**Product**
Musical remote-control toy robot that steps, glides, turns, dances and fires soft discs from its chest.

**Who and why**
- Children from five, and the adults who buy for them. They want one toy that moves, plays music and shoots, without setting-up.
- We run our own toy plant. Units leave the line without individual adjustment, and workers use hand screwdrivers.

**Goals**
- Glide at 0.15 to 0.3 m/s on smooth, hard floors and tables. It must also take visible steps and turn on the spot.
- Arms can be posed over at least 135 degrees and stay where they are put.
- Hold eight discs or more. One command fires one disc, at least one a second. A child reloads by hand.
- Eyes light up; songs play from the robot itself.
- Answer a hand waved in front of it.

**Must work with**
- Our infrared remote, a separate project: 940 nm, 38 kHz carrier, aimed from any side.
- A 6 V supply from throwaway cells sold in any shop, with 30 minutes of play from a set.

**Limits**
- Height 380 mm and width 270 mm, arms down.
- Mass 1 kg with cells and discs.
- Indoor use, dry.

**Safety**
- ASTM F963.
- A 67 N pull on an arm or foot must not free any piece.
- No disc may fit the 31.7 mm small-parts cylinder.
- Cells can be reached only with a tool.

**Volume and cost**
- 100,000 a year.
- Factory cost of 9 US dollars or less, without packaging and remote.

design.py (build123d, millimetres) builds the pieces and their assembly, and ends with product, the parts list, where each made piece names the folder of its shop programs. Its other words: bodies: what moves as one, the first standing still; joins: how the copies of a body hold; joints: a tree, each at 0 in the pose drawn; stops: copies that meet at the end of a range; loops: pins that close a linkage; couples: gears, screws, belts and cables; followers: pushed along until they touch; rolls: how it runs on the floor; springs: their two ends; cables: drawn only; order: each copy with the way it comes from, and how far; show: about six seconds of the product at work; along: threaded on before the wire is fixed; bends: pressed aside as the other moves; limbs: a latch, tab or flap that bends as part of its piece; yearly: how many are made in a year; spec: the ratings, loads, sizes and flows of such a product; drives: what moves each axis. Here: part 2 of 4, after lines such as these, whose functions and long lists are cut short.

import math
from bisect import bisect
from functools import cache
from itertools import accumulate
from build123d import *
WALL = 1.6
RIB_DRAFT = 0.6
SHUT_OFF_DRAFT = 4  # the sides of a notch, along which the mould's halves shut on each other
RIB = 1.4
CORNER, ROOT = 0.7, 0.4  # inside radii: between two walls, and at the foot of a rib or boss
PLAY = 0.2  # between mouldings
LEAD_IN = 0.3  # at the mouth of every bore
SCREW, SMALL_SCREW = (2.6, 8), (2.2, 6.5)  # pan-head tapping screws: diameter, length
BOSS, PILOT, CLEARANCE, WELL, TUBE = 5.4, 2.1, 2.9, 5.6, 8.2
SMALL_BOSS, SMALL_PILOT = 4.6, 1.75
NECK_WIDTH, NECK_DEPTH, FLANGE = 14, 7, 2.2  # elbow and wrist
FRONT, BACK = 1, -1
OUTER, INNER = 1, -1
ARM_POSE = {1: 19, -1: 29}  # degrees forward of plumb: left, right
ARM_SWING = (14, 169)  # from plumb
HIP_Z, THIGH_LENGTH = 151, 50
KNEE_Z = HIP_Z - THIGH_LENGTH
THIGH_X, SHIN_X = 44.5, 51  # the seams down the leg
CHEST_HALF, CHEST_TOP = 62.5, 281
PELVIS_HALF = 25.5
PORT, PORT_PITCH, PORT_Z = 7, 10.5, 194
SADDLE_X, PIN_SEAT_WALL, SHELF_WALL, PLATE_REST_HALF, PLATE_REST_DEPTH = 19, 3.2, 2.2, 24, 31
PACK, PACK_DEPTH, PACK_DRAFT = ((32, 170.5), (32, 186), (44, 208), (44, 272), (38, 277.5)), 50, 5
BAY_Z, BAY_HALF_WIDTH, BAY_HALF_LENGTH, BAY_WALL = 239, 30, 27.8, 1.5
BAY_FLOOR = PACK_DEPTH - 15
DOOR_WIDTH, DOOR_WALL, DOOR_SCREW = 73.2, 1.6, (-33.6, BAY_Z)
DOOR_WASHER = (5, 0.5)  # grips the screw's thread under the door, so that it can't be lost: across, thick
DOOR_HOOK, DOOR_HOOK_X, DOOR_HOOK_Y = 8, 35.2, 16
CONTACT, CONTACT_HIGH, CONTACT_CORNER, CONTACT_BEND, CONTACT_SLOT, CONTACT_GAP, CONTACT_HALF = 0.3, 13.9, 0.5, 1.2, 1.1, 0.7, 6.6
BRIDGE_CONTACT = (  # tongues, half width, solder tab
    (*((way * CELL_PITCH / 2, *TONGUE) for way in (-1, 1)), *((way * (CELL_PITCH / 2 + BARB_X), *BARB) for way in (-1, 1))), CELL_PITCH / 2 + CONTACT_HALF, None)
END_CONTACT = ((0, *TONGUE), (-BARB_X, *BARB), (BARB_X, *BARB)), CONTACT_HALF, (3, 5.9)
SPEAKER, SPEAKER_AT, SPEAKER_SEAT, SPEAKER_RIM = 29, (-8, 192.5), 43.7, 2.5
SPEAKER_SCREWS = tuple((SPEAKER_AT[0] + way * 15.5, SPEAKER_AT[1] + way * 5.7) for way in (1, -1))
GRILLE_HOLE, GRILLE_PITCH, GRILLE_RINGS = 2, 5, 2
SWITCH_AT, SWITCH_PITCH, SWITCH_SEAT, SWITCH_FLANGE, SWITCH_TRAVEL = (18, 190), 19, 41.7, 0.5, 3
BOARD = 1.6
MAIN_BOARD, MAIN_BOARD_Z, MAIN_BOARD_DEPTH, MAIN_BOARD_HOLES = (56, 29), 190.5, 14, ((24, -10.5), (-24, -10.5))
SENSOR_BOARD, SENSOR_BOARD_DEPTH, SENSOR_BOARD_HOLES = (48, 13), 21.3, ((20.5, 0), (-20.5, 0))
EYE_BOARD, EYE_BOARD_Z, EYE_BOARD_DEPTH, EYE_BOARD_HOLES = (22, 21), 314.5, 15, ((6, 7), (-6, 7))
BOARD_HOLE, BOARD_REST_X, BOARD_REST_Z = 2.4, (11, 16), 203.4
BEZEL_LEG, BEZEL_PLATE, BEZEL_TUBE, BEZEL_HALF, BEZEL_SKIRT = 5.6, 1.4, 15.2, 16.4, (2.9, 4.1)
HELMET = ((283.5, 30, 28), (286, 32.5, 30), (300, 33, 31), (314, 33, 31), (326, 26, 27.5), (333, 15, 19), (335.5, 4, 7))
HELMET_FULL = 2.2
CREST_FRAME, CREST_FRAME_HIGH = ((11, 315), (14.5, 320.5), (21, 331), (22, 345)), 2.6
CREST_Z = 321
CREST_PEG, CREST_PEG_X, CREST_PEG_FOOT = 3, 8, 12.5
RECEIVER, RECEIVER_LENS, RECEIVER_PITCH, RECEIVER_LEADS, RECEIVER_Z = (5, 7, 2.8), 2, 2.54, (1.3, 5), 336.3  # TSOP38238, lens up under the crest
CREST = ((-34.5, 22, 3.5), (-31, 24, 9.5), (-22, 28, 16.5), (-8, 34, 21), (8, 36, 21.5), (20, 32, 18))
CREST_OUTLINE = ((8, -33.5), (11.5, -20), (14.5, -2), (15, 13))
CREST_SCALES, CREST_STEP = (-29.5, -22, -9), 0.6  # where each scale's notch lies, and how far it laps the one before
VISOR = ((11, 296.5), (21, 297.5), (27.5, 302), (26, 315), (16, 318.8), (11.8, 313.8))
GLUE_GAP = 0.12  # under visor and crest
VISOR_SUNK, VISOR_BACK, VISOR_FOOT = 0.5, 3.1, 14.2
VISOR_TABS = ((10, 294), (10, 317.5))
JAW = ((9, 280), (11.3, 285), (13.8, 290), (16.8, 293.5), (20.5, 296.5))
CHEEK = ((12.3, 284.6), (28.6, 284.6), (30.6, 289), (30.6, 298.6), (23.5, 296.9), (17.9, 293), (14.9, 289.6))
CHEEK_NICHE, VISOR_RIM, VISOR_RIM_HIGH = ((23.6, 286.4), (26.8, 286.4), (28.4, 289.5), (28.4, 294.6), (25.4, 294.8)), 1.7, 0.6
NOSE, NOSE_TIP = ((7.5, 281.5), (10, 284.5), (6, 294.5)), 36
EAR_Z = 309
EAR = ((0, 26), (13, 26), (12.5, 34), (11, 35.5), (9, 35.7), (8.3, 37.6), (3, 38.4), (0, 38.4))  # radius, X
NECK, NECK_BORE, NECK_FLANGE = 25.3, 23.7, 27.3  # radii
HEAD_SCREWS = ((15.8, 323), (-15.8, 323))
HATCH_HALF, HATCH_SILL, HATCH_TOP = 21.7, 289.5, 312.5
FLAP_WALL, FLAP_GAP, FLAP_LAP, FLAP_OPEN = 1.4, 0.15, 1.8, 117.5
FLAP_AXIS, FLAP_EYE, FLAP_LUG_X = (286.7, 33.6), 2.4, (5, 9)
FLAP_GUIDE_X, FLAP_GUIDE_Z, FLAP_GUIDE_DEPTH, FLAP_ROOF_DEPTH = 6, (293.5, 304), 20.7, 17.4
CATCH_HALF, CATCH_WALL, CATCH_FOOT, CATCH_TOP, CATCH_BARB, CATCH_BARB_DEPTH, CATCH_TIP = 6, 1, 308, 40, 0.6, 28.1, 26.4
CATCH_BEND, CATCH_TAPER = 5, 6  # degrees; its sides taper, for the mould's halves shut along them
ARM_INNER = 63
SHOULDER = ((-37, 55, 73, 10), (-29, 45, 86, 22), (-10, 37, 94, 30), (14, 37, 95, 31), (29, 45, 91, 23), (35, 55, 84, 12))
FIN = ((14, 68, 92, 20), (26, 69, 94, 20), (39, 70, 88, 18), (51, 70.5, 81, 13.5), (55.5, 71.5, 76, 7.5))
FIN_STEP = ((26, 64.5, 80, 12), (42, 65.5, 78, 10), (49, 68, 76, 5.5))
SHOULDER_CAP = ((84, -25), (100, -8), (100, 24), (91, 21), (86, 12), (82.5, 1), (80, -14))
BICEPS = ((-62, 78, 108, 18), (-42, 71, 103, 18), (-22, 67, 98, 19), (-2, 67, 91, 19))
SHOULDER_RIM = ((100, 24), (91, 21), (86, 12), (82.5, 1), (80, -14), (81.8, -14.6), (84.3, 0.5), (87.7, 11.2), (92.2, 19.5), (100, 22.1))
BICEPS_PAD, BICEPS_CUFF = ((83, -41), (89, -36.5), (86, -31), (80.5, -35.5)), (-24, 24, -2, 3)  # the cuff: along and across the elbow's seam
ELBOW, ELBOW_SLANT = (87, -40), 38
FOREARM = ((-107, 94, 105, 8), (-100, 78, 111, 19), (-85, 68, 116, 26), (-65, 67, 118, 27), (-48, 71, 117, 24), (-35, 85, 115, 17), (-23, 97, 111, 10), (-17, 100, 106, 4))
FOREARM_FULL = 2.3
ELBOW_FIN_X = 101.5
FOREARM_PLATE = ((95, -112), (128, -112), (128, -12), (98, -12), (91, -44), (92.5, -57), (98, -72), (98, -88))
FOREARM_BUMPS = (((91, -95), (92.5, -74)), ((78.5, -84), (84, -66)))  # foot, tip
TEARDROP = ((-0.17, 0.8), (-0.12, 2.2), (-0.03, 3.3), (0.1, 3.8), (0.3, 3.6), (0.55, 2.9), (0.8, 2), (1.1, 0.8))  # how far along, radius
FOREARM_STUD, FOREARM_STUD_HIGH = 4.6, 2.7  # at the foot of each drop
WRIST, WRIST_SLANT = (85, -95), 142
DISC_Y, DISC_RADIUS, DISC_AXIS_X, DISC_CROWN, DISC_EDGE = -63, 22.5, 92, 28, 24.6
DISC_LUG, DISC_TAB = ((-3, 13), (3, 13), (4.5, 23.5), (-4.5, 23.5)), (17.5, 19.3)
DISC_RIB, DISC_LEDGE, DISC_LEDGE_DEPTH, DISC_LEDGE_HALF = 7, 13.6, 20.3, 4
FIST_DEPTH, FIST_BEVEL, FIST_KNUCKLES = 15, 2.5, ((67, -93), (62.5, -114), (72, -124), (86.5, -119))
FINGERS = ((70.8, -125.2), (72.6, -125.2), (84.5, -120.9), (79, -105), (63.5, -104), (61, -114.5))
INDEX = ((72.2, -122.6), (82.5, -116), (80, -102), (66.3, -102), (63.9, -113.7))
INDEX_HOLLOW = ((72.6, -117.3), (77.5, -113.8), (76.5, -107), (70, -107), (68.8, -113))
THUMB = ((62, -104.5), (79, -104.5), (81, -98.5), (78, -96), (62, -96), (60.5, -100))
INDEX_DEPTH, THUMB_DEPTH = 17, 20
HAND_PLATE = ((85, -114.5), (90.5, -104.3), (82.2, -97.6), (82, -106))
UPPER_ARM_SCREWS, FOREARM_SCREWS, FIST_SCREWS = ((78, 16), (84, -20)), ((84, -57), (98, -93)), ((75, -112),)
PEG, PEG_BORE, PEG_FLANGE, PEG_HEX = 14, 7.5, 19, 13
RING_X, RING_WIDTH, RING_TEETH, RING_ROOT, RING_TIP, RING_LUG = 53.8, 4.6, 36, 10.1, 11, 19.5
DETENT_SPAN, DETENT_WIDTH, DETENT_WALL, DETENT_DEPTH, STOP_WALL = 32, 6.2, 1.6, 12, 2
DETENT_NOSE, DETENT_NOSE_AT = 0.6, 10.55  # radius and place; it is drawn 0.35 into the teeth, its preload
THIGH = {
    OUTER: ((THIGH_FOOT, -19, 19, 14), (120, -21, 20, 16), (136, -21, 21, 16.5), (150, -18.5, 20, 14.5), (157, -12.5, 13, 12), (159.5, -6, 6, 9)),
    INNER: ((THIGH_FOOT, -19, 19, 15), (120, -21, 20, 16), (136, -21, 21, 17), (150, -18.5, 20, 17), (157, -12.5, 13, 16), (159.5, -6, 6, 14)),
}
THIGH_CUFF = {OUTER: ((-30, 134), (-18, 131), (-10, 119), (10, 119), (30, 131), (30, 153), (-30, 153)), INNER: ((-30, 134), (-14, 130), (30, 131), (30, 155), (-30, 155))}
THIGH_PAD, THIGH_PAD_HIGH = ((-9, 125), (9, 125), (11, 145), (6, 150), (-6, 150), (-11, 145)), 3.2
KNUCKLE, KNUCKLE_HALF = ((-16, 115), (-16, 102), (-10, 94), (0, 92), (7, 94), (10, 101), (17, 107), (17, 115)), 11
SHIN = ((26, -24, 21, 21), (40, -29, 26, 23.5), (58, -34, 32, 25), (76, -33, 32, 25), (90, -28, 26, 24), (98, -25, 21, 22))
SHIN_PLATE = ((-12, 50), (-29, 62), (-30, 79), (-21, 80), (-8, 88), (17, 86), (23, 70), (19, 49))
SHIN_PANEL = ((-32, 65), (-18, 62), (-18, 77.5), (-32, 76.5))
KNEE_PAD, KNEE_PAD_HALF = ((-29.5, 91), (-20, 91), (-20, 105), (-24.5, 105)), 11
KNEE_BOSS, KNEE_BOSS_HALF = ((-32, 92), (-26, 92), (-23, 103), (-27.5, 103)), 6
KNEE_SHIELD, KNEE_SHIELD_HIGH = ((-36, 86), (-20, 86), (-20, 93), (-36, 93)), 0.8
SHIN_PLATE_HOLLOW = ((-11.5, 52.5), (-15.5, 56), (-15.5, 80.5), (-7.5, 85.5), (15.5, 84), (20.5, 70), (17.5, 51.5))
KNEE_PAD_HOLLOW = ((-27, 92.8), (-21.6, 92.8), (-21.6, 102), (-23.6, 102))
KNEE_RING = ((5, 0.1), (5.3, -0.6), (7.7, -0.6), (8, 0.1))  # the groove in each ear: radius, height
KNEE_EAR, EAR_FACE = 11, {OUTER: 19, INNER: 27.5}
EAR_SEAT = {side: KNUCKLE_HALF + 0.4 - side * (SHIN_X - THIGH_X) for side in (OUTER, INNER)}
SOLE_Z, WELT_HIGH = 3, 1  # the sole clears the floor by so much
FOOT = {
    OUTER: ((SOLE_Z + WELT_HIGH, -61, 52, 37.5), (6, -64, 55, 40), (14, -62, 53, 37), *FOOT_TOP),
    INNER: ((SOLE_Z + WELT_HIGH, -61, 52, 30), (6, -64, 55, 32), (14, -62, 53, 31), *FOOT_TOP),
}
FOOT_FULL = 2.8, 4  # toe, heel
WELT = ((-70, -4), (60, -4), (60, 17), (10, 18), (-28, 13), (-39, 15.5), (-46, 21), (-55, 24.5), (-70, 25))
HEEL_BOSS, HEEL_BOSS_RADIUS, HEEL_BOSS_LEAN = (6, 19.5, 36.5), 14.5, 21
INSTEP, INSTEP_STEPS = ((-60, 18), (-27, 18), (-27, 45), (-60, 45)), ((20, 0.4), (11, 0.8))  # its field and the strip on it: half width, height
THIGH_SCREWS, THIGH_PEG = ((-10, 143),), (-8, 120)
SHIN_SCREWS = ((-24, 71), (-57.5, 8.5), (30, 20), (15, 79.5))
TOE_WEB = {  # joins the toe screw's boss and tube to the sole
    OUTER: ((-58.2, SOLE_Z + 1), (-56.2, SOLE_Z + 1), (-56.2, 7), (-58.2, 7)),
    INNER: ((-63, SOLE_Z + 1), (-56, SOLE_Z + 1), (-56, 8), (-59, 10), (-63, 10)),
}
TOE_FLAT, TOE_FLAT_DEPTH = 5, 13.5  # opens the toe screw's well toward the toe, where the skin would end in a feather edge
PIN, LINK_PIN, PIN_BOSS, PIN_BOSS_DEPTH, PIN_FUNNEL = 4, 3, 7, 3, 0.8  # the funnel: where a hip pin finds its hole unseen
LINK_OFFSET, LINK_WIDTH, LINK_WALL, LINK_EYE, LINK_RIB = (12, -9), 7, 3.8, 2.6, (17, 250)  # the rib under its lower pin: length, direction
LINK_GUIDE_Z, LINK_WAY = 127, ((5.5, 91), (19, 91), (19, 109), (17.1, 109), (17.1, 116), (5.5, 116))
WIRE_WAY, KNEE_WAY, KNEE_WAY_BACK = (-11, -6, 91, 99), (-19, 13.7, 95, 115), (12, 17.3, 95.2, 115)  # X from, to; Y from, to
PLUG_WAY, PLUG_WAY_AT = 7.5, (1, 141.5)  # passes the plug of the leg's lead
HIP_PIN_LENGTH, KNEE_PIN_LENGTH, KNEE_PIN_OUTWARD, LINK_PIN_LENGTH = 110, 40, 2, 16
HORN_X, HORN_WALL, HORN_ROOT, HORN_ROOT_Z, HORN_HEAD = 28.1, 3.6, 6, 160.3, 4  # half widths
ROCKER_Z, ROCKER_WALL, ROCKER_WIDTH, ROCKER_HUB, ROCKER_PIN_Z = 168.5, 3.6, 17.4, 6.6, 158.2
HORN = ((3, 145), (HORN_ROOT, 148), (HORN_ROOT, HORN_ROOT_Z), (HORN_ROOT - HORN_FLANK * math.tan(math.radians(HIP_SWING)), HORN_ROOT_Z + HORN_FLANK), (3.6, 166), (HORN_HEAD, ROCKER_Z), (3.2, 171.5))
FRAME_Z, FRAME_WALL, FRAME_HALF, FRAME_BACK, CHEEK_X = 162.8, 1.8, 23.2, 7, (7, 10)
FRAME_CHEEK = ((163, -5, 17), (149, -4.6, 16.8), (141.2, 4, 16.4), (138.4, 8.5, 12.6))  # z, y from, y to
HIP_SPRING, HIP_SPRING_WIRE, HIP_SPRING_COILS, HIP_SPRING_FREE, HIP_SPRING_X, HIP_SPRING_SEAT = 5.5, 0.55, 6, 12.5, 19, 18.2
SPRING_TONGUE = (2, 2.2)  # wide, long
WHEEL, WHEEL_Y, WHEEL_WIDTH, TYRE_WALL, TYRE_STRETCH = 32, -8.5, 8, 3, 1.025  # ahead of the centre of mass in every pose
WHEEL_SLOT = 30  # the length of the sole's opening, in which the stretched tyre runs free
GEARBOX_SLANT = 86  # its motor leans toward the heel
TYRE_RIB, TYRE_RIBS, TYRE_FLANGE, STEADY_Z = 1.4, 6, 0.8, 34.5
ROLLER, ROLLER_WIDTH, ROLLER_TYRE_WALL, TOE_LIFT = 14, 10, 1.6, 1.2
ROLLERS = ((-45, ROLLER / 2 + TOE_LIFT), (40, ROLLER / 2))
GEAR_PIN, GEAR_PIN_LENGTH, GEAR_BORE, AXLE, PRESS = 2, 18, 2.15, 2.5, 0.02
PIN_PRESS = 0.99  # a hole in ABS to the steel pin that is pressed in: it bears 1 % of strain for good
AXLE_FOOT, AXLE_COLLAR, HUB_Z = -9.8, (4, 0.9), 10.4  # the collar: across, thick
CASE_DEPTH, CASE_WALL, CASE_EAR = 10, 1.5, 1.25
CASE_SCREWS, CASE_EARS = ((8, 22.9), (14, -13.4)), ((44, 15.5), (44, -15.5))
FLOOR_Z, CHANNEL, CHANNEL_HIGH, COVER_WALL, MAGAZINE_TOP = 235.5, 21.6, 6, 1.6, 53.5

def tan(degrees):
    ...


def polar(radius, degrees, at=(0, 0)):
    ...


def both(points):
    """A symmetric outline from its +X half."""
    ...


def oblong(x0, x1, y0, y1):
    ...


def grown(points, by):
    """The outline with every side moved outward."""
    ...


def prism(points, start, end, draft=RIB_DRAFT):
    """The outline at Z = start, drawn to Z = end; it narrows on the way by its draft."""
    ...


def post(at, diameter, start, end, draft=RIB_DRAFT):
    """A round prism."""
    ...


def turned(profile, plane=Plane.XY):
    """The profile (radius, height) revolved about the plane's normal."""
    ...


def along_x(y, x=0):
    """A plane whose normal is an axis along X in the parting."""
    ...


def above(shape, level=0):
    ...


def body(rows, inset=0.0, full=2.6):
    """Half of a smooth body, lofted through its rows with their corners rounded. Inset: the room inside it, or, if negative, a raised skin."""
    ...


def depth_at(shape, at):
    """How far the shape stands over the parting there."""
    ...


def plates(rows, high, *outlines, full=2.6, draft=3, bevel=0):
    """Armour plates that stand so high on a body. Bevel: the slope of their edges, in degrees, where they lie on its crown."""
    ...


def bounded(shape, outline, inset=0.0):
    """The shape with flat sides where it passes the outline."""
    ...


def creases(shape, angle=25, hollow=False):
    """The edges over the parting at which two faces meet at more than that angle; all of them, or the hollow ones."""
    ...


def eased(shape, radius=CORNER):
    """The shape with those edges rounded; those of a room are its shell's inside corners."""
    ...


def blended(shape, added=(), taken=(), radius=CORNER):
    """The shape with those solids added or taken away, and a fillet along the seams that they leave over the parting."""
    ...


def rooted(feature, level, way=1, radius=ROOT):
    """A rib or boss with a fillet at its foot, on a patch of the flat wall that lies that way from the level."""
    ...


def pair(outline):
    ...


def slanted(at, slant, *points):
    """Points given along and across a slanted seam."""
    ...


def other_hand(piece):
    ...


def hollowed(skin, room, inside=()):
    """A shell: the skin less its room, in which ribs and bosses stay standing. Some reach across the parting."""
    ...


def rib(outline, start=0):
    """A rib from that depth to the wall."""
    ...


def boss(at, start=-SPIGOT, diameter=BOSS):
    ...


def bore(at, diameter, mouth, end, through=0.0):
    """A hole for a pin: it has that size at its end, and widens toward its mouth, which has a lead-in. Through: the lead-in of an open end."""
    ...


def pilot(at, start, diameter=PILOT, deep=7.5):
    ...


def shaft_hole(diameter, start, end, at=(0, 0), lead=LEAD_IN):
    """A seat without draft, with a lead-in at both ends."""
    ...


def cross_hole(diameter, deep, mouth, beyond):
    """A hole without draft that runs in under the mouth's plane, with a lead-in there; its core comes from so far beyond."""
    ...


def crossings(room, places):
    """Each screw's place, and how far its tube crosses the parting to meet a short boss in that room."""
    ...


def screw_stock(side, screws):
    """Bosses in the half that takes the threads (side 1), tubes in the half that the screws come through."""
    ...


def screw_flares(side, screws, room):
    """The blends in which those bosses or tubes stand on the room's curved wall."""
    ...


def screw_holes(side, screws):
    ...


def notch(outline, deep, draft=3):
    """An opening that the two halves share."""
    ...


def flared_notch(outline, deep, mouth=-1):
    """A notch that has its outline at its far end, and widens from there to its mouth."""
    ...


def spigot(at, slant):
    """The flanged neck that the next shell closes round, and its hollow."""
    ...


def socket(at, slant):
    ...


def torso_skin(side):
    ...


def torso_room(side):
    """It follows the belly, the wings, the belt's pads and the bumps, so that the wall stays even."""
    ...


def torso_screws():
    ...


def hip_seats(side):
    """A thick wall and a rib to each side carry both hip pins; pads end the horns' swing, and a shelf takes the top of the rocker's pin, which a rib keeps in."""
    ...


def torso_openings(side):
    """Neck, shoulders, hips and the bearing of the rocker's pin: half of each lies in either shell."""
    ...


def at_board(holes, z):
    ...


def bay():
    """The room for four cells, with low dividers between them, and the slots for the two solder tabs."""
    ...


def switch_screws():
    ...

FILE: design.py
@cache
def make_torso_back():
    half_x, half_y, clamp = BAY_HALF_WIDTH + BAY_WALL, BAY_HALF_LENGTH + BAY_WALL, SPEAKER_SEAT - SPEAKER_RIM
    (*tubes, hip_tube, _), seats = screw_stock(-1, torso_screws()), hip_seats(BACK)
    room = blended(blended(torso_room(BACK), taken=tubes, radius=ROOT), taken=seats[:4], radius=ROOT)  # the chest's tubes, and the walls and ribs under the hip pins
    saddle = (hip_tube + seats[0]).solid()  # the lowest tubes are joined to those ribs
    saddle = saddle.fillet(CORNER, creases(saddle, hollow=True).sort_by(Axis.Y)[:1])
    inside = [saddle, saddle.mirror(Plane.YZ), *screw_flares(-1, torso_screws()[4:], torso_room(BACK)), *seats[4:], boss(DOOR_SCREW, PACK_DEPTH - SCREW[1] - 1)]
    floor, under = PACK_DEPTH - WALL, BAY_FLOOR - BAY_WALL
    inside.append(rooted(rib(oblong(-half_x, half_x, BAY_Z - half_y, BAY_Z + half_y), under), floor, radius=CORNER))
    inside += [rooted(rib(oblong(-PLATE_REST_HALF, PLATE_REST_HALF, z, z + RIB), PLATE_REST_DEPTH), under) for z in (FLOOR_Z - WALL - 0.1 - RIB, FLOOR_Z + 0.4)]
    posts = boss(SPEAKER_AT, clamp + 0.5, SPEAKER + 2.6), *(boss(at, clamp, SMALL_BOSS) for at in SPEAKER_SCREWS), *(boss(at, SWITCH_SEAT, SMALL_BOSS) for at in switch_screws())
    inside += [rooted(standing, floor) for standing in posts]
    link_z, mouth = HIP_Z + LINK_OFFSET[1], PIN / 2 + 0.06 + LINK_OFFSET[0] * tan(3)
    holes = [*screw_holes(-1, torso_screws()), notch(oblong(-PELVIS_HALF - 2.5, PELVIS_HALF + 2.5, link_z - mouth, link_z + mouth), LINK_OFFSET[0] + PIN / 2 + 0.05)]
    holes += [pilot(at, clamp, SMALL_PILOT, 6.8) for at in SPEAKER_SCREWS] + [pilot(at, SWITCH_SEAT, SMALL_PILOT, 6.8) for at in switch_screws()]
    seat = turned(((0, clamp - 1), (SPEAKER / 2 + 0.25, clamp - 1), (SPEAKER / 2 + 0.15, SPEAKER_SEAT), (SPEAKER / 2 - 1, SPEAKER_SEAT), (SPEAKER / 2 - 1.2, floor), (0, floor)), Plane((*SPEAKER_AT, 0)))
    holes.append(seat.fillet(CORNER, seat.edges().filter_by(GeomType.CIRCLE).group_by(Axis.Z)[-1]))
    recess = PACK_DEPTH - DOOR_WASHER[1] - 0.1
    holes += [post(DOOR_SCREW, DOOR_WASHER[0] + 2 * PLAY, recess, PACK_DEPTH + 1, -1), bore(DOOR_SCREW, PILOT - 0.05, recess, PACK_DEPTH - SCREW[1] + 0.6)]
    holes.append(flared_notch(oblong(-1.9, 1.9, CHEST_TOP - 3.2, CHEST_TOP + 2), NECK_FLANGE + 0.3, NECK - 1.5))  # for the helmet's key
    with BuildPart() as shell:
        add(hollowed(torso_skin(BACK), room, inside))
        add([tube.split(Plane.XY, Keep.BOTTOM) for tube in tubes])
        add(holes + torso_openings(BACK), mode=Mode.SUBTRACT)
        add(bay(), mode=Mode.SUBTRACT)
        with BuildSketch(Plane.XY.offset(PACK_DEPTH)):
            with Locations(SPEAKER_AT):
                Circle(GRILLE_HOLE / 2)
                for ring in range(1, GRILLE_RINGS + 1):
                    with PolarLocations(GRILLE_PITCH * ring, 6 * ring):
                        Circle(GRILLE_HOLE / 2)
            with Locations(SWITCH_AT):
                Rectangle(3.8, 4 + SWITCH_TRAVEL)
            with Locations((DOOR_HOOK_X - 1.7, BAY_Z)), GridLocations(0, 2 * DOOR_HOOK_Y, 1, 2):
                Rectangle(3.6, DOOR_HOOK + 2 * PLAY)
        extrude(amount=-WALL - CORNER, mode=Mode.SUBTRACT)
    return shell.part


def make_battery_door():
    with BuildPart() as door:
        with BuildSketch(), Locations((DOOR_HOOK_X, 0)):
            RectangleRounded(DOOR_WIDTH, 2 * BAY_HALF_LENGTH + 4, 3, align=(Align.MAX, Align.CENTER))
        extrude(amount=DOOR_WALL, taper=10)
        for y in (DOOR_HOOK_Y, -DOOR_HOOK_Y):
            ends = y - DOOR_HOOK / 2, y + DOOR_HOOK / 2
            add(prism(oblong(DOOR_HOOK_X - 1.5, DOOR_HOOK_X, *ends), 0, -WALL - 0.1, 0))
            add(prism(oblong(DOOR_HOOK_X - 1.5, DOOR_HOOK_X + 1.8, *ends), -WALL - 0.1, -WALL - 1.4, 3))
        with Locations((DOOR_SCREW[0], 0)):
            Hole(CLEARANCE / 2)
    return door.part


def contact(tongues, half, tab):
    """A plate that stands against the end of the bay, with a spring tongue for each cell."""
    with BuildPart() as strip:
        with BuildSketch():
            RectangleRounded(2 * half, CONTACT_HIGH, CONTACT_CORNER, align=(Align.CENTER, Align.MIN))
            for x, width, root, length, _ in tongues:
                window = length + math.copysign(CONTACT_GAP + 0.3, length)
                with Locations((x, root + window / 2)):
                    Rectangle(width + 2 * CONTACT_GAP, abs(window), mode=Mode.SUBTRACT)
            if tab:
                Rectangle(*tab, align=(Align.CENTER, Align.MAX))
        extrude(amount=CONTACT)
        for x, width, root, length, angle in tongues:
            way = math.copysign(1, length)
            with BuildSketch(Plane.YZ.offset(x)):
                with BuildLine():
                    bend = JernArc((root, CONTACT / 2), (way, 0), CONTACT_BEND + CONTACT / 2, way * angle)
                    Line(bend @ 1, bend @ 1 + Vector(polar(length, way * angle)))
                trace(line_width=CONTACT)
            extrude(amount=width / 2, both=True)
    return strip.part


def make_bridge_contact():
    return contact(*BRIDGE_CONTACT)


def make_end_contact():
    return contact(*END_CONTACT)


def make_sensor_bezel():
    """Each emitter stands in a black tube that comes down to the board, and two skirts close the receiver's room between them."""
    with BuildPart() as bezel:
        add(prism(oblong(-BEZEL_HALF, BEZEL_HALF, -4.2, 4.2), BEZEL_LEG, BEZEL_LEG + BEZEL_PLATE, 1))
        add([prism(o, BEZEL_LEG, 0, 1) for o in pair(oblong(BEZEL_HALF - RIB, BEZEL_HALF, -4.2, 4.2))])
        add([prism(oblong(1 - PORT_PITCH, PORT_PITCH - 1, *(way * y for y in BEZEL_SKIRT)), BEZEL_LEG, 0) for way in (1, -1)])
        for x in (-PORT_PITCH, 0, PORT_PITCH):
            add(post((x, 0), PORT - 0.1, BEZEL_LEG + BEZEL_PLATE, BEZEL_TUBE))
            if x:
                add(post((x, 0), PORT + 0.1, BEZEL_LEG, 0))
            add(post((x, 0), PORT - 2, -1 if x else BEZEL_LEG - 1, BEZEL_TUBE + 1), mode=Mode.SUBTRACT)
    return bezel.part


def bare_board(size, holes):
    with BuildPart() as board:
        with BuildSketch():
            Rectangle(*size)
            with Locations(holes):
                Circle(BOARD_HOLE / 2, mode=Mode.SUBTRACT)
        extrude(amount=BOARD)
    return board.part


def make_main_board():
    return bare_board(MAIN_BOARD, MAIN_BOARD_HOLES)


def make_sensor_board():
    return bare_board(SENSOR_BOARD, SENSOR_BOARD_HOLES)


def make_eye_board():
    return bare_board(EYE_BOARD, EYE_BOARD_HOLES)


# ================================================================ head
NECK_AXIS = Plane((0, CHEST_TOP, 0), x_dir=(0, 0, -1), z_dir=(0, 1, 0))


def helmet_skin(side):
    neck = ((0, -5), (NECK_FLANGE - 0.2, -5), (NECK_FLANGE, -2.9), (NECK, -2.7), (NECK, 0), (NECK + 1.3, 0.15), (NECK + 1.3, 4), (0, 4))
    with BuildPart() as skin:
        add(body(HELMET, 0, HELMET_FULL))
        add(plates(HELMET, CREST_FRAME_HIGH, both(CREST_FRAME), full=HELMET_FULL))
        ear = above(turned(EAR, along_x(EAR_Z)))
        add([ear, ear.mirror(Plane.YZ), turned(neck, NECK_AXIS) & prism(oblong(-40, 40, CHEST_TOP - 4.8, 300), 0, 40, 1)])
        if side == FRONT:
            cheek = plates(HELMET, 1.0, CHEEK, full=HELMET_FULL)[0] - prism(CHEEK_NICHE, 0, 40, -1)
            add([*plates(HELMET, 1.0, both(JAW), full=HELMET_FULL), cheek, cheek.mirror(Plane.YZ)])
            add(plates(HELMET, VISOR_RIM_HIGH, grown(both(VISOR), VISOR_RIM), full=HELMET_FULL))
            add([prism(grown(both(NOSE), 29 * tan(RIB_DRAFT)), 0, 29), prism(both(NOSE), 29, NOSE_TIP, 18)])
        else:
            add(prism(oblong(-2, 2, CHEST_TOP - 3.5, CHEST_TOP + 1), 20, NECK_FLANGE - 0.4, 0.6))
    return skin.part


@cache
def helmet_room():
    ear = above(turned(((0, 24), (10.5, 24), (10, 33.4), (3, 35), (0, 35)), along_x(EAR_Z)), -1)
    throat = above(Solid.make_cylinder(NECK_BORE, 12, NECK_AXIS.offset(-6)), -1)
    frame = plates(HELMET, CREST_FRAME_HIGH - WALL, grown(both(CREST_FRAME), -WALL), full=HELMET_FULL)
    return body(HELMET, WALL, HELMET_FULL).fuse(ear, ear.mirror(Plane.YZ), throat, *frame)


def head_screws():
    return crossings(helmet_room(), HEAD_SCREWS)


def crest_notches(side):
    """For the crest's two pegs; and between them for the receiver in the back half, for its leads in the front one."""
    half, foot = CREST_PEG / 2 + 0.15, CREST_Z + CREST_PEG_FOOT
    wide, deep = (RECEIVER[0] / 2 + PLAY, RECEIVER[1] + PLAY) if side == BACK else (RECEIVER_PITCH + 0.6, RECEIVER_LEADS[0] + 1)
    pegs = pair(oblong(CREST_PEG_X - half, CREST_PEG_X + half, foot - 1.5, foot + 5.5))
    shelf = RECEIVER_Z - (side == FRONT)
    rings = ((wide + (deep - z) * tan(SHUT_OFF_DRAFT) - 0.1, shelf + z * tan(RIB_DRAFT), z) for z in (-1, deep))
    seat = Solid.make_loft([Wire.make_polygon([(*p, z) for p in oblong(-side_x, side_x, low, RECEIVER_Z + 4)]) for side_x, low, z in rings], ruled=True)
    return [*(notch(o, half, SHUT_OFF_DRAFT) for o in pegs), seat]


def make_helmet_front():
    posts = at_board(EYE_BOARD_HOLES, EYE_BOARD_Z)
    with BuildPart() as shell:
        add(hollowed(helmet_skin(FRONT), helmet_room(), screw_stock(1, head_screws()) + [boss(at, EYE_BOARD_DEPTH, SMALL_BOSS) for at in posts]))
        add(screw_holes(1, head_screws()) + [pilot(at, EYE_BOARD_DEPTH, SMALL_PILOT, 5.8) for at in posts] + crest_notches(FRONT), mode=Mode.SUBTRACT)
        add([prism(grown(both(VISOR), 0.3), 4, 40, 1), prism(grown(both(NOSE), -2.1), 16, NOSE_TIP - 2.4, 2)], mode=Mode.SUBTRACT)
    return shell.part


def hinge_eye(x0, x1, foot):
    """A lug that stands on that depth, round about the flap's hinge."""
    y, z = FLAP_AXIS
    with BuildPart() as rounding:
        with BuildSketch(Plane.YZ.offset(x0 - 1)), Locations(FLAP_AXIS):
            Circle(FLAP_EYE)
            Rectangle(2 * FLAP_EYE, z, align=(Align.CENTER, Align.MAX))
        extrude(amount=x1 - x0 + 2)
    return prism(oblong(x0, x1, y - FLAP_EYE + 0.05, y + FLAP_EYE - 0.05), foot, z + FLAP_EYE + 1) & rounding.part


def hinge_hole(diameter, half, beyond=1.0):
    return cross_hole(diameter, 2 * half + 0.4, Plane((half - PLAY, *FLAP_AXIS), z_dir=(1, 0, 0)), beyond)


@cache
def helmet_back_blank():
    """With the hatch, the two lugs of its flap, and a shelf for the receiver."""
    shelf = rib(oblong(-RECEIVER[0] / 2 - 1.6, RECEIVER[0] / 2 + 1.6, RECEIVER_Z - 1.3, RECEIVER_Z + 1))
    lugs = [hinge_eye(*sorted(way * x for x in FLAP_LUG_X), 26) for way in (1, -1)]
    with BuildPart() as shell:
        add(hollowed(helmet_skin(BACK).fuse(*lugs), helmet_room(), [*screw_stock(-1, head_screws()), shelf]))
        add(screw_holes(-1, head_screws()) + crest_notches(BACK), mode=Mode.SUBTRACT)
        add(prism(oblong(-HATCH_HALF, HATCH_HALF, HATCH_SILL, HATCH_TOP), 20, 40, -RIB_DRAFT), mode=Mode.SUBTRACT)
    return shell.part


def lug_holes(beyond=1.0):
    return [hinge_hole(GEAR_PIN * PIN_PRESS, FLAP_LUG_X[1], beyond)]


def make_helmet_back():
    with BuildPart() as shell:
        add(helmet_back_blank())
        add(lug_holes(), mode=Mode.SUBTRACT)
    return shell.part


CATCH_BACK = HATCH_TOP - 0.15
CATCH_FRONT = CATCH_BACK - CATCH_WALL


@cache
def hatch_flap_blank():
    """It opens outward and down. Its handle is a hairpin whose upper leg catches behind the hatch's top edge; two ribs inside carry on the magazine's wall and roof it."""
    side, low, knuckle = HATCH_HALF + FLAP_LAP, HATCH_SILL + PLAY, FLAP_LUG_X[0] - PLAY
    slot, start = CATCH_FOOT + 1.3, 14
    outline = both(((side, low), (side, HATCH_TOP + FLAP_LAP), (CATCH_HALF + 1, HATCH_TOP + FLAP_LAP), (CATCH_HALF + 1, slot)))
    crown, under = body(HELMET, -FLAP_GAP - FLAP_WALL, HELMET_FULL), body(HELMET, -FLAP_GAP, HELMET_FULL)
    bend, apex = CATCH_TOP - WALL, CATCH_BACK + CATCH_BARB
    hairpin = (
        (CATCH_FOOT, 31.5), (CATCH_FOOT + 0.15, CATCH_TOP - 0.6), (CATCH_FOOT + 0.7, CATCH_TOP), (CATCH_BACK - 0.7, CATCH_TOP), (CATCH_BACK - 0.12, CATCH_TOP - 0.6),
        (CATCH_BACK, CATCH_BARB_DEPTH + CATCH_BARB), (apex, CATCH_BARB_DEPTH), (CATCH_BACK - PLAY, CATCH_TIP), (CATCH_FRONT + 0.12, CATCH_TIP), (CATCH_FRONT - 0.1, bend),
        *((slot + (depth - start) * tan(1), depth) for depth in (bend, 31.5)),
    )
    with BuildPart(mode=Mode.PRIVATE) as catch:
        with BuildSketch(Plane.YZ):
            Polygon(hairpin, align=None)
        extrude(amount=CATCH_HALF + 1, both=True)
        add(prism(oblong(-CATCH_HALF, CATCH_HALF, CATCH_FOOT - 2, HATCH_TOP + 2), CATCH_TIP - 1, CATCH_TOP + 1, CATCH_TAPER), mode=Mode.INTERSECT)
    with BuildPart() as flap:
        add(crown & prism(outline, start, 40, -1))
        add([hinge_eye(-knuckle, knuckle, FLAP_AXIS[1] - FLAP_EYE), prism(oblong(PLAY - knuckle, knuckle - PLAY, FLAP_AXIS[0], low + 3), FLAP_AXIS[1] - FLAP_EYE, FLAP_AXIS[1] - PLAY)])
        add(under, mode=Mode.SUBTRACT)
        add(catch.part)
        for way in (1, -1):
            sides, (foot, roof) = (way * FLAP_GUIDE_X - 0.5, way * FLAP_GUIDE_X + 0.5), FLAP_GUIDE_Z
            add([crown & rib(oblong(*sides, foot, roof + 1), FLAP_GUIDE_DEPTH), crown & rib(oblong(*sides, roof, roof + WALL), FLAP_ROOF_DEPTH)])
    return flap.part


def knuckle_holes(beyond=1.0):
    return [hinge_hole(GEAR_PIN + PLAY, FLAP_LUG_X[0] - PLAY, beyond)]


def make_hatch_flap():
    with BuildPart() as flap:
        add(hatch_flap_blank())
        add(knuckle_holes(), mode=Mode.SUBTRACT)
    return flap.part


def make_visor():
    outline, tabs = grown(both(VISOR), -0.08), both(VISOR_TABS)
    with BuildPart() as visor:
        add(body(HELMET, VISOR_SUNK, HELMET_FULL) & prism(outline, VISOR_FOOT, 40, 1))
        add(body(HELMET, WALL + GLUE_GAP, HELMET_FULL) & prism(tabs, 4, 40, 1))
        add(body(HELMET, VISOR_BACK, HELMET_FULL), mode=Mode.SUBTRACT)
    return visor.part


def make_crest():
    """Four scales, each lapping the one before it."""
    outline = prism(both(CREST_OUTLINE), -1, 30, 2)
    half = body(HELMET, -CREST_FRAME_HIGH - GLUE_GAP, HELMET_FULL)
    helmet = (Plane.XZ * (half + half.mirror(Plane.XY))).translate((0, 0, -CREST_Z))
    with BuildPart() as crest:
        add(body(CREST, 0, 1.7))
        for k, y in enumerate(CREST_SCALES, 1):
            add(plates(CREST, CREST_STEP * k, ((-20, y - 4), (0, y + 1), (20, y - 4), (20, 17 - k), (-20, 17 - k)), full=1.7))
        add(outline, mode=Mode.INTERSECT)
        pocket = body(CREST, 0.7, 1.7) & prism(grown(both(((11, -17), *CREST_OUTLINE[2:])), -2.2), -2, 30, 2)
        add((helmet + pocket) - [post((way * CREST_PEG_X, 0), CREST_PEG, CREST_PEG_FOOT, 30, -RIB_DRAFT) for way in (1, -1)], mode=Mode.SUBTRACT)
    return crest.part


# ================================================================ arms
def upper_arm_outline():
    return ((ARM_INNER, 70), *slanted(ELBOW, ELBOW_SLANT, ((ARM_INNER - ELBOW[0] + PLAY * tan(ELBOW_SLANT)) / math.cos(math.radians(ELBOW_SLANT)), PLAY), (40, PLAY)), (125, 70))


def upper_arm_core(inset=0.0):
    """Inset: the room inside, with round corners."""
    shoulder, fin, *rest = body(SHOULDER, inset, 2.3), body(FIN, inset, 2.3), body(BICEPS, inset), body(FIN_STEP, inset, 3)
    if inset:
        return fin.fuse(*(eased(bounded(part, upper_arm_outline(), inset)) for part in (shoulder, *rest)))
    return bounded(shoulder.fuse(fin, *rest), upper_arm_outline())


@cache
def upper_arm_skin():
    """With half of the flanged peg, which ends in a hexagon for the shoulder ring."""
    flange = CHEST_HALF - WALL - 0.4
    peg = ((0, RING_X + RING_WIDTH + 0.1), (PEG_FLANGE / 2, RING_X + RING_WIDTH + 0.3), (PEG_FLANGE / 2, flange), (PEG / 2, flange + 0.1), (PEG / 2, ARM_INNER + 1), (0, ARM_INNER + 1))
    with BuildPart() as hexagon:
        with BuildSketch(along_x(0, RING_X)):
            RegularPolygon(PEG_HEX / 2, 6, major_radius=False, rotation=90)
        extrude(amount=RING_WIDTH + 1)
    with BuildPart() as skin:
        add(upper_arm_core())
        add(bounded(plates(BICEPS, 0.6, slanted(ELBOW, ELBOW_SLANT, *oblong(*BICEPS_CUFF)))[0], upper_arm_outline()))
        add(plates(SHOULDER, 1.2, SHOULDER_CAP, full=2.3))
        add(plates(SHOULDER, 1.9, SHOULDER_RIM, full=2.3, draft=1))
        add(plates(BICEPS, 1.2, BICEPS_PAD))
        add([above(turned(peg, along_x(0))), above(hexagon.part)])
        fillet([edge for edge in skin.edges() if flange < (mid := edge @ 0.5).X < ARM_INNER + 1 and abs(mid.Z - PEG / 2) < 0.01], ROOT)
        add(spigot(ELBOW, ELBOW_SLANT)[0])
        seam = Plane((*ELBOW, 0), x_dir=polar(1, ELBOW_SLANT), z_dir=(0, 0, 1))
        neck = [(edge, seam.to_local_coords(edge @ 0.5)) for edge in skin.edges()]
        fillet([edge for edge, mid in neck if abs(mid.X) < NECK_WIDTH / 2 and 0.1 < mid.Z < NECK_DEPTH + 0.1 and -WALL - 2 * PLAY < mid.Y < WALL / 2], ROOT)
    return skin.part


@cache
def upper_arm_room():
    return upper_arm_core(WALL).fuse(eased(spigot(ELBOW, ELBOW_SLANT)[1]), Solid.make_cylinder(PEG_BORE / 2, 16, along_x(0, RING_X - 1)))


def upper_arm_screws():
    return crossings(upper_arm_room(), UPPER_ARM_SCREWS)


@cache
def upper_arm(side):
    with BuildPart() as shell:
        add(hollowed(upper_arm_skin(), upper_arm_room(), screw_stock(side, upper_arm_screws()) + screw_flares(side, upper_arm_screws(), upper_arm_room())))
        add(screw_holes(side, upper_arm_screws()), mode=Mode.SUBTRACT)
    return shell.part


def forearm_outline():
    inner, fin = slanted(ELBOW, ELBOW_SLANT, (-32, 0), ((ELBOW_FIN_X - ELBOW[0]) / math.cos(math.radians(ELBOW_SLANT)), 0))
    return (*slanted(WRIST, WRIST_SLANT, (29, 0), (-36, 0)), (135, -115), (135, -5), (ELBOW_FIN_X + 1, -5), fin, inner)


def teardrop(ground, foot, tip, flat=0.7, sunk=0.7):
    """A drop that lies on the curve of the ground, from its round foot to its tip."""
    run, rings = Vector(tip) - Vector(foot), []
    for along, radius in TEARDROP:
        middle, across = Vector(foot) + run * along, Vector(-run.Y, run.X).normalized() * radius
        left, mid, right = (depth_at(ground, tuple(middle + across * way)[:2]) - sunk for way in (-1, 0, 1))
        ring = [middle + across * u + (0, 0, mid + u * (right - left) / 2 + u * u * ((left + right) / 2 - mid) + flat * radius * v) for u, v in (polar(1, 45 * k - 90) for k in range(8))]
        rings.append(Wire(Edge.make_spline(ring, periodic=True, parameters=list(range(9)))))
    return Solid.make_loft(rings)

@cache
def forearm_skin():
    crown = body(FOREARM, 0, FOREARM_FULL)
    with BuildPart() as skin:
        add(crown)
        add(plates(FOREARM, 1.0, FOREARM_PLATE, full=FOREARM_FULL))
        add([teardrop(crown, foot, tip) for foot, tip in FOREARM_BUMPS])
        for foot, _ in FOREARM_BUMPS:
            ground = depth_at(crown, foot)
            add(body(FOREARM, -FOREARM_STUD_HIGH, FOREARM_FULL) & post(foot, FOREARM_STUD + 12 * tan(8), ground - 4, ground + 9, 8))
    return bounded(skin.part, forearm_outline())


@cache
def forearm_room():
    return bounded(body(FOREARM, WALL, FOREARM_FULL), forearm_outline(), WALL)


def forearm_screws():
    return crossings(forearm_room(), FOREARM_SCREWS)


@cache
def forearm(side):
    """Each of the disc's two tabs sits between two ribs that stand edge on to a push, and its rim rests on a ledge in either half."""
    under, over, reach = DISC_AXIS_X + DISC_TAB[0] - PLAY, DISC_AXIS_X + DISC_TAB[1] + PLAY, DISC_RADIUS + 0.8
    ribs = [rib(oblong(*xs, *sorted((DISC_Y + way * reach, DISC_Y + way * (reach + WALL))))) for way in (1, -1) for xs in ((under - DISC_RIB, under), (over, over + 6))]
    ledge = DISC_AXIS_X + DISC_LEDGE
    ribs.append(rib(oblong(ledge - 2.4, ledge + 1, DISC_Y - DISC_LEDGE_HALF, DISC_Y + DISC_LEDGE_HALF), DISC_LEDGE_DEPTH))
    with BuildPart() as shell:
        add(hollowed(forearm_skin(), forearm_room(), screw_stock(side, forearm_screws()) + ribs))
        add(screw_holes(side, forearm_screws()) + [socket(ELBOW, ELBOW_SLANT), socket(WRIST, WRIST_SLANT)], mode=Mode.SUBTRACT)
        add(Solid.make_cylinder(DISC_RADIUS + PLAY, 30, along_x(DISC_Y, ledge)), mode=Mode.SUBTRACT)
    return shell.part


def barrel(high):
    """The forearm's outer curve, about the disc's Y axis."""
    reach = DISC_RADIUS + 3
    with BuildPart() as solid:
        with BuildSketch():
            with BuildLine():
                arc = ThreePointArc((-DISC_EDGE - high + 0.8, -reach), (-DISC_CROWN - high, 0), (-DISC_EDGE - high + 0.8, reach))
                Polyline(arc @ 1, (0, reach), (0, -reach), arc @ 0)
            make_face()
        revolve(axis=Axis.Y, revolution_arc=180)
    return solid.part


def make_forearm_disc():
    rim = post((0, 0), 2 * DISC_RADIUS + 0.2, 5, 40, 1)
    with BuildPart() as disc:
        add(barrel(0))
        add(barrel(2.2) & Compound([prism(DISC_LUG, 10, 33, 2).rotate(Axis.Z, 90 * k) for k in range(4)]))
        add(barrel(-1.6), mode=Mode.SUBTRACT)
        for turn in (0, 180):
            add(prism(oblong(-3, 3, DISC_RADIUS - 2, DISC_RADIUS + 1), DISC_TAB[0], DISC_EDGE - 0.6, -1).rotate(Axis.Z, turn))
        add(rim, mode=Mode.INTERSECT)
        for turn in (0, 180):
            add(prism(oblong(-2.5, 2.5, DISC_RADIUS - 1, DISC_RADIUS + 3.6), *DISC_TAB, 0).rotate(Axis.Z, turn))
    return disc.part


FIST = (*slanted(WRIST, WRIST_SLANT, (-13.5, PLAY), (13.5, PLAY)), *FIST_KNUCKLES)


def bevelled(outline, start, end, bevel):
    """A drafted block whose top edges are bevelled."""
    shoulder = (end - bevel - start) * tan(3)
    rings = ((0, start), (shoulder, end - bevel), (shoulder + bevel, end))
    return Solid.make_loft([Wire.make_polygon([(*p, z) for p in grown(outline, -inward)]) for inward, z in rings], ruled=True)


@cache
def fist_room(side):
    thumb = [prism(grown(THUMB, -WALL), -1, THUMB_DEPTH - WALL, 3)] * (side == FRONT)
    return bevelled(grown(FIST, -WALL), -1, FIST_DEPTH - WALL, FIST_BEVEL - 1).fuse(spigot(WRIST, WRIST_SLANT)[1], *thumb)


def fist_screws():
    return crossings(fist_room(FRONT), FIST_SCREWS)


@cache
def fist(side):
    with BuildPart() as skin:
        add([bevelled(FIST, 0, FIST_DEPTH, FIST_BEVEL), bevelled(FINGERS, 0, FIST_DEPTH / 2, 0.7), spigot(WRIST, WRIST_SLANT)[0]])
        add([prism(HAND_PLATE, FIST_DEPTH - 0.5, FIST_DEPTH + 1.2, 20), bevelled(INDEX, FIST_DEPTH - FIST_BEVEL - 1, INDEX_DEPTH, 1.3)])
        add(prism(INDEX_HOLLOW, FIST_DEPTH, INDEX_DEPTH + 1, -15), mode=Mode.SUBTRACT)
        if side == FRONT:
            add(bevelled(THUMB, 0, THUMB_DEPTH, 0.9))
    with BuildPart() as shell:
        add(hollowed(skin.part, fist_room(side), screw_stock(side, fist_screws())))
        add(screw_holes(side, fist_screws()), mode=Mode.SUBTRACT)
    return shell.part


def make_left_upper_arm_front():
    return upper_arm(FRONT)


def make_left_upper_arm_back():
    return other_hand(upper_arm(BACK))


def make_right_upper_arm_front():
    return other_hand(upper_arm(FRONT))


def make_right_upper_arm_back():
    return upper_arm(BACK)


def make_left_forearm_front():
    return forearm(FRONT)


def make_left_forearm_back():
    return other_hand(forearm(BACK))


def make_right_forearm_front():
    return other_hand(forearm(FRONT))


def make_right_forearm_back():
    return forearm(BACK)


def make_left_fist_front():
    return fist(FRONT)


def make_left_fist_back():
    return other_hand(fist(BACK))


def make_right_fist_front():
    return other_hand(fist(FRONT))


def make_right_fist_back():
    return fist(BACK)


LUG_HALF = (180 - (ARM_SWING[1] - ARM_SWING[0])) / 2


def make_shoulder_ring():
    """Teeth for the detent, and a lug that ends the arm's swing. The hexagon drives it; a rib of the torso keeps it on."""
    pitch, lug = 360 / RING_TEETH, 90 - LUG_HALF + ARM_SWING[0]
    with BuildPart() as ring:
        with BuildSketch():
            Polygon([polar(RING_TIP if k % 2 else RING_ROOT, ARM_POSE[1] + pitch * k / 2) for k in range(2 * RING_TEETH)], align=None)
            flank = ((9, 45), (DETENT_SPAN / 2 - 0.5, LUG_HALF), (RING_LUG, LUG_HALF))
            Polygon([polar(r, lug + way * half) for way in (-1, 1) for r, half in flank[::-way]], align=None)
            RegularPolygon((PEG_HEX - 0.09) / 2, 6, major_radius=False, rotation=90, mode=Mode.SUBTRACT)
        extrude(amount=RING_WIDTH)
    return ring.part


def make_shoulder_detent():
    """A leaf that rests on its two ends; its nose sits in the ring's teeth. Its origin is on the shoulder axis."""
    with BuildPart() as leaf:
        with BuildSketch():
            with Locations((-DETENT_DEPTH, 0)):
                Rectangle(DETENT_WALL, DETENT_SPAN, align=(Align.MAX, Align.CENTER))
            with Locations((-DETENT_NOSE_AT, 0)):
                Circle(DETENT_NOSE)
            flank = polar(DETENT_NOSE, 70, (-DETENT_NOSE_AT, 0))
            root = -DETENT_DEPTH, flank[1] + (DETENT_DEPTH + flank[0]) * tan(20)
            Polygon(flank, root, (root[0], -root[1]), (flank[0], -flank[1]), align=None)
        extrude(amount=DETENT_WIDTH)
    return leaf.part


# ================================================================ legs
def thigh_core(side, inset=0.0):
    ears = post((0, KNEE_Z), 2 * (KNEE_EAR + 0.8 + inset), KNUCKLE_HALF - inset, 30, -3)
    return (body(THIGH[side], inset, 3.2) - ears) + prism(grown(KNUCKLE, -inset), 0, KNUCKLE_HALF - inset, 2)


@cache
def thigh_room(side):
    room = thigh_core(side, WALL)
    return room.fuse(*plates(THIGH[side], THIGH_PAD_HIGH - WALL, grown(THIGH_PAD, -WALL), full=3.2)) if side == OUTER else room


def thigh_screws():
    return crossings(thigh_room(OUTER), THIGH_SCREWS)


@cache
def thigh(side):
    """The inner half has the horn, which works the rocker and keeps the leg on its pin."""
    hip, knee, link = (0, HIP_Z), (0, KNEE_Z), (LINK_OFFSET[0], HIP_Z + LINK_OFFSET[1])
    horn = THIGH_X - HORN_X - HORN_WALL / 2
    with BuildPart() as skin:
        add(thigh_core(side))
        add(plates(THIGH[side], 1.0, THIGH_CUFF[side], full=3.2))
        if side == OUTER:
            add(plates(THIGH[side], THIGH_PAD_HIGH, THIGH_PAD, full=3.2, bevel=25))
        else:
            rings = ((HORN_ROOT + 0.2, HORN_ROOT_Z - 0.6, 0), (HORN_ROOT, HORN_ROOT_Z, horn))
            add(Solid.make_loft([Wire.make_polygon([(*p, z) for p in oblong(-half, half, HIP_Z, top)]) for half, top, z in rings], ruled=True))
            add(prism(both(HORN), horn, horn + HORN_WALL))
    inside = [*screw_stock(side, thigh_screws()), boss(hip, PIN_BOSS_DEPTH, PIN_BOSS), boss(knee, PIN_BOSS_DEPTH, PIN_BOSS), boss(THIGH_PEG, 0, 4.6), rib(oblong(link[0] - 3, link[0] + 3, LINK_GUIDE_Z, LINK_GUIDE_Z + RIB), LINK_WALL / 2 + PLAY)]
    holes = [*screw_holes(side, thigh_screws()), bore(knee, PIN + 0.15, PIN_BOSS_DEPTH, KNUCKLE_HALF, LEAD_IN), notch(LINK_WAY, LINK_WALL / 2 + 0.4), notch(oblong(*WIRE_WAY), 1.6)]
    if side == OUTER:
        inside.append(boss(link, HIP_PIN_LENGTH / 2 - THIGH_X + PLAY, PIN + 1))
        holes += [bore(hip, PIN + 0.15, PIN_BOSS_DEPTH, HIP_PIN_LENGTH / 2 - THIGH_X + 0.4), post(THIGH_PEG, 2.5, -1, 4, 1)]
    else:
        inside.append(post(THIGH_PEG, 2.4, 0.5, -3, 1))
        holes += [bore(hip, PIN + 0.15, PIN_BOSS_DEPTH, horn + HORN_WALL, PIN_FUNNEL), post(link, PIN + 4.5, 5, 25, -1), post(PLUG_WAY_AT, PLUG_WAY, 10, 25, -1)]
    with BuildPart() as shell:
        add(hollowed(skin.part, thigh_room(side), inside))
        add(holes, mode=Mode.SUBTRACT)
    return shell.part


def shin_core(side, inset=0.0):
    """Inset: the room inside, with round corners."""
    corner = CORNER if inset else 0
    ear = eased(post((0, KNEE_Z), 2 * (KNEE_EAR - inset), EAR_SEAT[side] - 1, EAR_FACE[side] - inset, 3), corner)
    calf, foot = eased(body(SHIN, inset, 2.8), corner), body(FOOT[side], inset, FOOT_FULL)
    if side == INNER:
        return calf.fuse(foot, ear)
    face = Plane(HEEL_BOSS, x_dir=(1, 0, 0), z_dir=(0, *reversed(polar(1, HEEL_BOSS_LEAN)))).offset(-inset)
    heel = post(HEEL_BOSS[:2], 2 * (HEEL_BOSS_RADIUS - inset), 22, 50, 4).split(face, Keep.BOTTOM).solid()
    if inset:
        heel = heel.fillet(ROOT, heel.faces().filter_by(face).edges())
    return (calf - post((0, KNEE_Z), 2 * (KNEE_EAR - 1.4 + inset), EAR_FACE[side] - inset, 30, -15)).fuse(foot, ear, heel)


@cache
def shin_room(side):
    welt = body(FOOT[side], WALL - WELT_HIGH, FOOT_FULL) & prism(grown(WELT, WELT_HIGH - WALL), -2, 45, 3)
    return shin_core(side, WALL).fuse(prism(KNEE_PAD_HOLLOW, -1, KNEE_PAD_HALF - WALL, 1), *plates(SHIN, 0.6, SHIN_PLATE_HOLLOW, full=2.8), welt)


def shin_screws():
    return crossings(shin_room(OUTER), SHIN_SCREWS)


def gearbox_posts():
    return slanted((WHEEL_Y, WHEEL / 2), GEARBOX_SLANT, *CASE_EARS)


@cache
def shin(side):
    """Half of the shin and of the foot. The outer half carries the gearbox, and the wheel stands through its sole."""
    knee, link, seat = (0, KNEE_Z), (LINK_OFFSET[0], KNEE_Z + LINK_OFFSET[1]), EAR_SEAT[side]
    link_seat = LINK_WALL / 2 + PLAY - side * (SHIN_X - THIGH_X)
    with BuildPart() as skin:
        add(shin_core(side))
        add(plates(FOOT[side], WELT_HIGH, WELT, full=FOOT_FULL))
        for half, high in INSTEP_STEPS:
            add(body(FOOT[side], -high, FOOT_FULL) & prism(grown(INSTEP, -high), -1, half, 3))
        add(body(SHIN, -KNEE_SHIELD_HIGH, 2.8) & prism(KNEE_SHIELD, -1, KNEE_PAD_HALF - 1, 4))
        add(plates(SHIN, 2.4, SHIN_PLATE, full=2.8)[0] - (prism(SHIN_PANEL, 0, 40, -1) - body(SHIN, -0.9, 2.8)))
        add([prism(KNEE_PAD, 0, KNEE_PAD_HALF, 4), prism(KNEE_BOSS, 0, KNEE_BOSS_HALF, 8)])
        add(turned(KNEE_RING, Plane((*knee, EAR_FACE[side]))), mode=Mode.SUBTRACT)
    pin_end = KNEE_PIN_LENGTH / 2 - side * (SHIN_X - THIGH_X - KNEE_PIN_OUTWARD) + 0.2
    inside = [*screw_stock(side, shin_screws()), boss(knee, seat, PIN_BOSS), boss(link, link_seat, LINK_PIN + 2.6), rib(TOE_WEB[side], 0.2)]
    inside += [rib(oblong(y - 2.1, y + 2.1, SOLE_Z + 1, z + 2.1), ROLLER_WIDTH / 2 + PLAY) for y, z in ROLLERS]
    # One rib steadies the gear case next to the wheel, one stands under the link pin's boss.
    inside.append(rib(oblong(WHEEL_Y - 4, WHEEL_Y + 4, STEADY_Z, STEADY_Z + RIB), CASE_DEPTH + 0.05))
    inside.append(rib(slanted(link, LINK_RIB[1], *oblong(2, LINK_RIB[0], -WALL / 2, WALL / 2)), link_seat + 0.5))
    holes = [*screw_holes(side, shin_screws()), bore(knee, PIN + 0.04, seat, pin_end), bore(link, LINK_PIN + 0.04, link_seat, link_seat + (LINK_PIN_LENGTH - LINK_WALL) / 2)]
    holes += [bore(at, GEAR_PIN + 0.04, ROLLER_WIDTH / 2 + PLAY, GEAR_PIN_LENGTH / 2 + 0.2) for at in ROLLERS]
    holes += [notch(oblong(y - ROLLER / 2 - 0.6, y + ROLLER / 2 + 0.6, 0, SOLE_Z + 4), ROLLER_WIDTH / 2 + PLAY) for y, _ in ROLLERS]
    holes += [notch(oblong(*KNEE_WAY), seat), notch(oblong(*KNEE_WAY_BACK), seat * 0.6)]
    if side == OUTER:
        inside += [boss(at, CASE_EAR) for at in gearbox_posts()]
        holes += [pilot(at, CASE_EAR) for at in gearbox_posts()]
        holes.append(notch(oblong(WHEEL_Y - WHEEL_SLOT / 2, WHEEL_Y + WHEEL_SLOT / 2, 0, SOLE_Z + 4), HUB_Z + WHEEL_WIDTH + 1))
    else:
        holes.append(post(knee, 3.6, EAR_FACE[side] - 1.2, EAR_FACE[side] + 1, -10))
        y, z = SHIN_SCREWS[1]
        holes.append(prism(oblong(y - TUBE, y, z - TOE_FLAT / 2, z + TOE_FLAT / 2), TOE_FLAT_DEPTH, 25, -1))
    with BuildPart() as shell:
        add(hollowed(skin.part, shin_room(side), inside))
        add(holes, mode=Mode.SUBTRACT)
    return shell.part


def make_left_thigh_outer():
    return thigh(OUTER)


def make_left_thigh_inner():
    return other_hand(thigh(INNER))


def make_right_thigh_outer():
    return other_hand(thigh(OUTER))


def make_right_thigh_inner():
    return thigh(INNER)


def make_left_shin_outer():
    return shin(OUTER)


def make_left_shin_inner():
    return other_hand(shin(INNER))


def make_right_shin_outer():
    return other_hand(shin(OUTER))


def make_right_shin_inner():
    return shin(INNER)


def make_leg_link():
    """Lies inside the thigh as the second side of a parallelogram, so that the sole stays flat."""
    eyes = ((0, 0), PIN), ((0, -THIGH_LENGTH), LINK_PIN)
    with BuildPart() as link:
        with BuildSketch():
            Rectangle(LINK_WIDTH, THIGH_LENGTH, align=(Align.CENTER, Align.MAX))
            for at, pin in eyes:
                with Locations(at):
                    Circle(pin / 2 + LINK_EYE)
        extrude(amount=LINK_WALL, taper=RIB_DRAFT)
        add([shaft_hole(pin + 0.15, 0, LINK_WALL, at, lead) for (at, pin), lead in zip(eyes, (PIN_FUNNEL, LEAD_IN))], mode=Mode.SUBTRACT)
    return link.part


def spring_tongues(seat, way):
    """They enter the ends of the two hip springs."""
    half, tip = SPRING_TONGUE[0] / 2, seat + way * SPRING_TONGUE[1]
    return pair(((HIP_SPRING_X - half, seat - way), (HIP_SPRING_X + half, seat - way), (HIP_SPRING_X + half, seat), (HIP_SPRING_X + half / 2, tip), (HIP_SPRING_X - half / 2, tip), (HIP_SPRING_X - half, seat)))


def make_rocker():
    """Its forks take the two thighs' horns: when one leg goes forward, the other goes back."""
    root, reach, gap, edge = HORN_X - HORN_WALL / 2 - 0.6, HORN_X + HORN_WALL / 2 + 1.6, HORN_HEAD + 0.25, ROCKER_WIDTH / 2
    half = ((HORN_X, -edge), (reach, -edge + 1.5), (reach, -gap - 1.2), (reach - 1.2, -gap), (root, -gap))
    with BuildPart() as rocker:
        add([prism(o, -ROCKER_WALL / 2, ROCKER_WALL / 2) for o in (both((*half, *((x, -y) for x, y in reversed(half)))), *spring_tongues(-edge, -1))])
        add([post((0, 0), PIN_BOSS, 0, way * ROCKER_HUB / 2) for way in (1, -1)])
        add(shaft_hole(LINK_PIN + 0.15, -ROCKER_HUB / 2, ROCKER_HUB / 2), mode=Mode.SUBTRACT)
    return rocker.part


def hip_frame_blank():
    """A deck under the rocker with the springs' seats, and two cheeks under it. It lies in the robot's own frame."""
    deck, front, top = FRAME_Z + FRAME_WALL, -HIP_SPRING_SEAT - 2.4, ROCKER_Z + HIP_SPRING / 2
    leans = [(FRAME_Z - z) * tan(RIB_DRAFT) for z, *_ in FRAME_CHEEK]
    cheek = [Wire.make_polygon([(*p, z) for p in oblong(CHEEK_X[0] + lean, CHEEK_X[1] - lean, *ys)]) for (z, *ys), lean in zip(FRAME_CHEEK, leans)]
    with BuildPart() as frame:
        add(prism(both(((FRAME_HALF, front - 0.4), (FRAME_HALF, FRAME_BACK), (CHEEK_X[1] + 0.5, FRAME_BACK), (CHEEK_X[1] + 0.5, FRAME_CHEEK[0][2] + 0.5))), FRAME_Z, deck, 1))
        add(prism(oblong(-FRAME_HALF + 0.4, FRAME_HALF - 0.4, front, -HIP_SPRING_SEAT), deck, top))
        add([prism(o, FRAME_Z - 1, ROCKER_Z - ROCKER_WALL / 2, 1) for o in pair(oblong(HIP_SPRING_X - 1.8, HIP_SPRING_X + 1.8, -HIP_SPRING_SEAT - 0.5, -HIP_SPRING_SEAT + 3.6))], mode=Mode.SUBTRACT)
        add([prism(o, ROCKER_Z - ROCKER_WALL / 2, ROCKER_Z + ROCKER_WALL / 2) for o in spring_tongues(-HIP_SPRING_SEAT, 1)])
        add([Solid.make_loft(cheek, ruled=True), Solid.make_loft(cheek, ruled=True).mirror(Plane.YZ)])
        add([post((0, 0), PIN_BOSS, deck, ROCKER_Z - ROCKER_HUB / 2 - PLAY), post((0, 0), PIN_BOSS, FRAME_Z, ROCKER_PIN_Z - RIB)])
        add(cross_hole(LINK_PIN * PIN_PRESS, ROCKER_Z - ROCKER_HUB / 2 - PLAY - ROCKER_PIN_Z, Plane((0, 0, ROCKER_Z - ROCKER_HUB / 2 - PLAY)), 0.1), mode=Mode.SUBTRACT)
    return frame.part


def hip_frame_holes(beyond=1.0):
    return [cross_hole(PIN * PIN_PRESS, 2 * CHEEK_X[1] + 0.5, Plane.YZ.offset(CHEEK_X[1] - PLAY).shift_origin((CHEEK_X[1] - PLAY, y, HIP_Z + z)), beyond) for y, z in ((0, 0), LINK_OFFSET)]
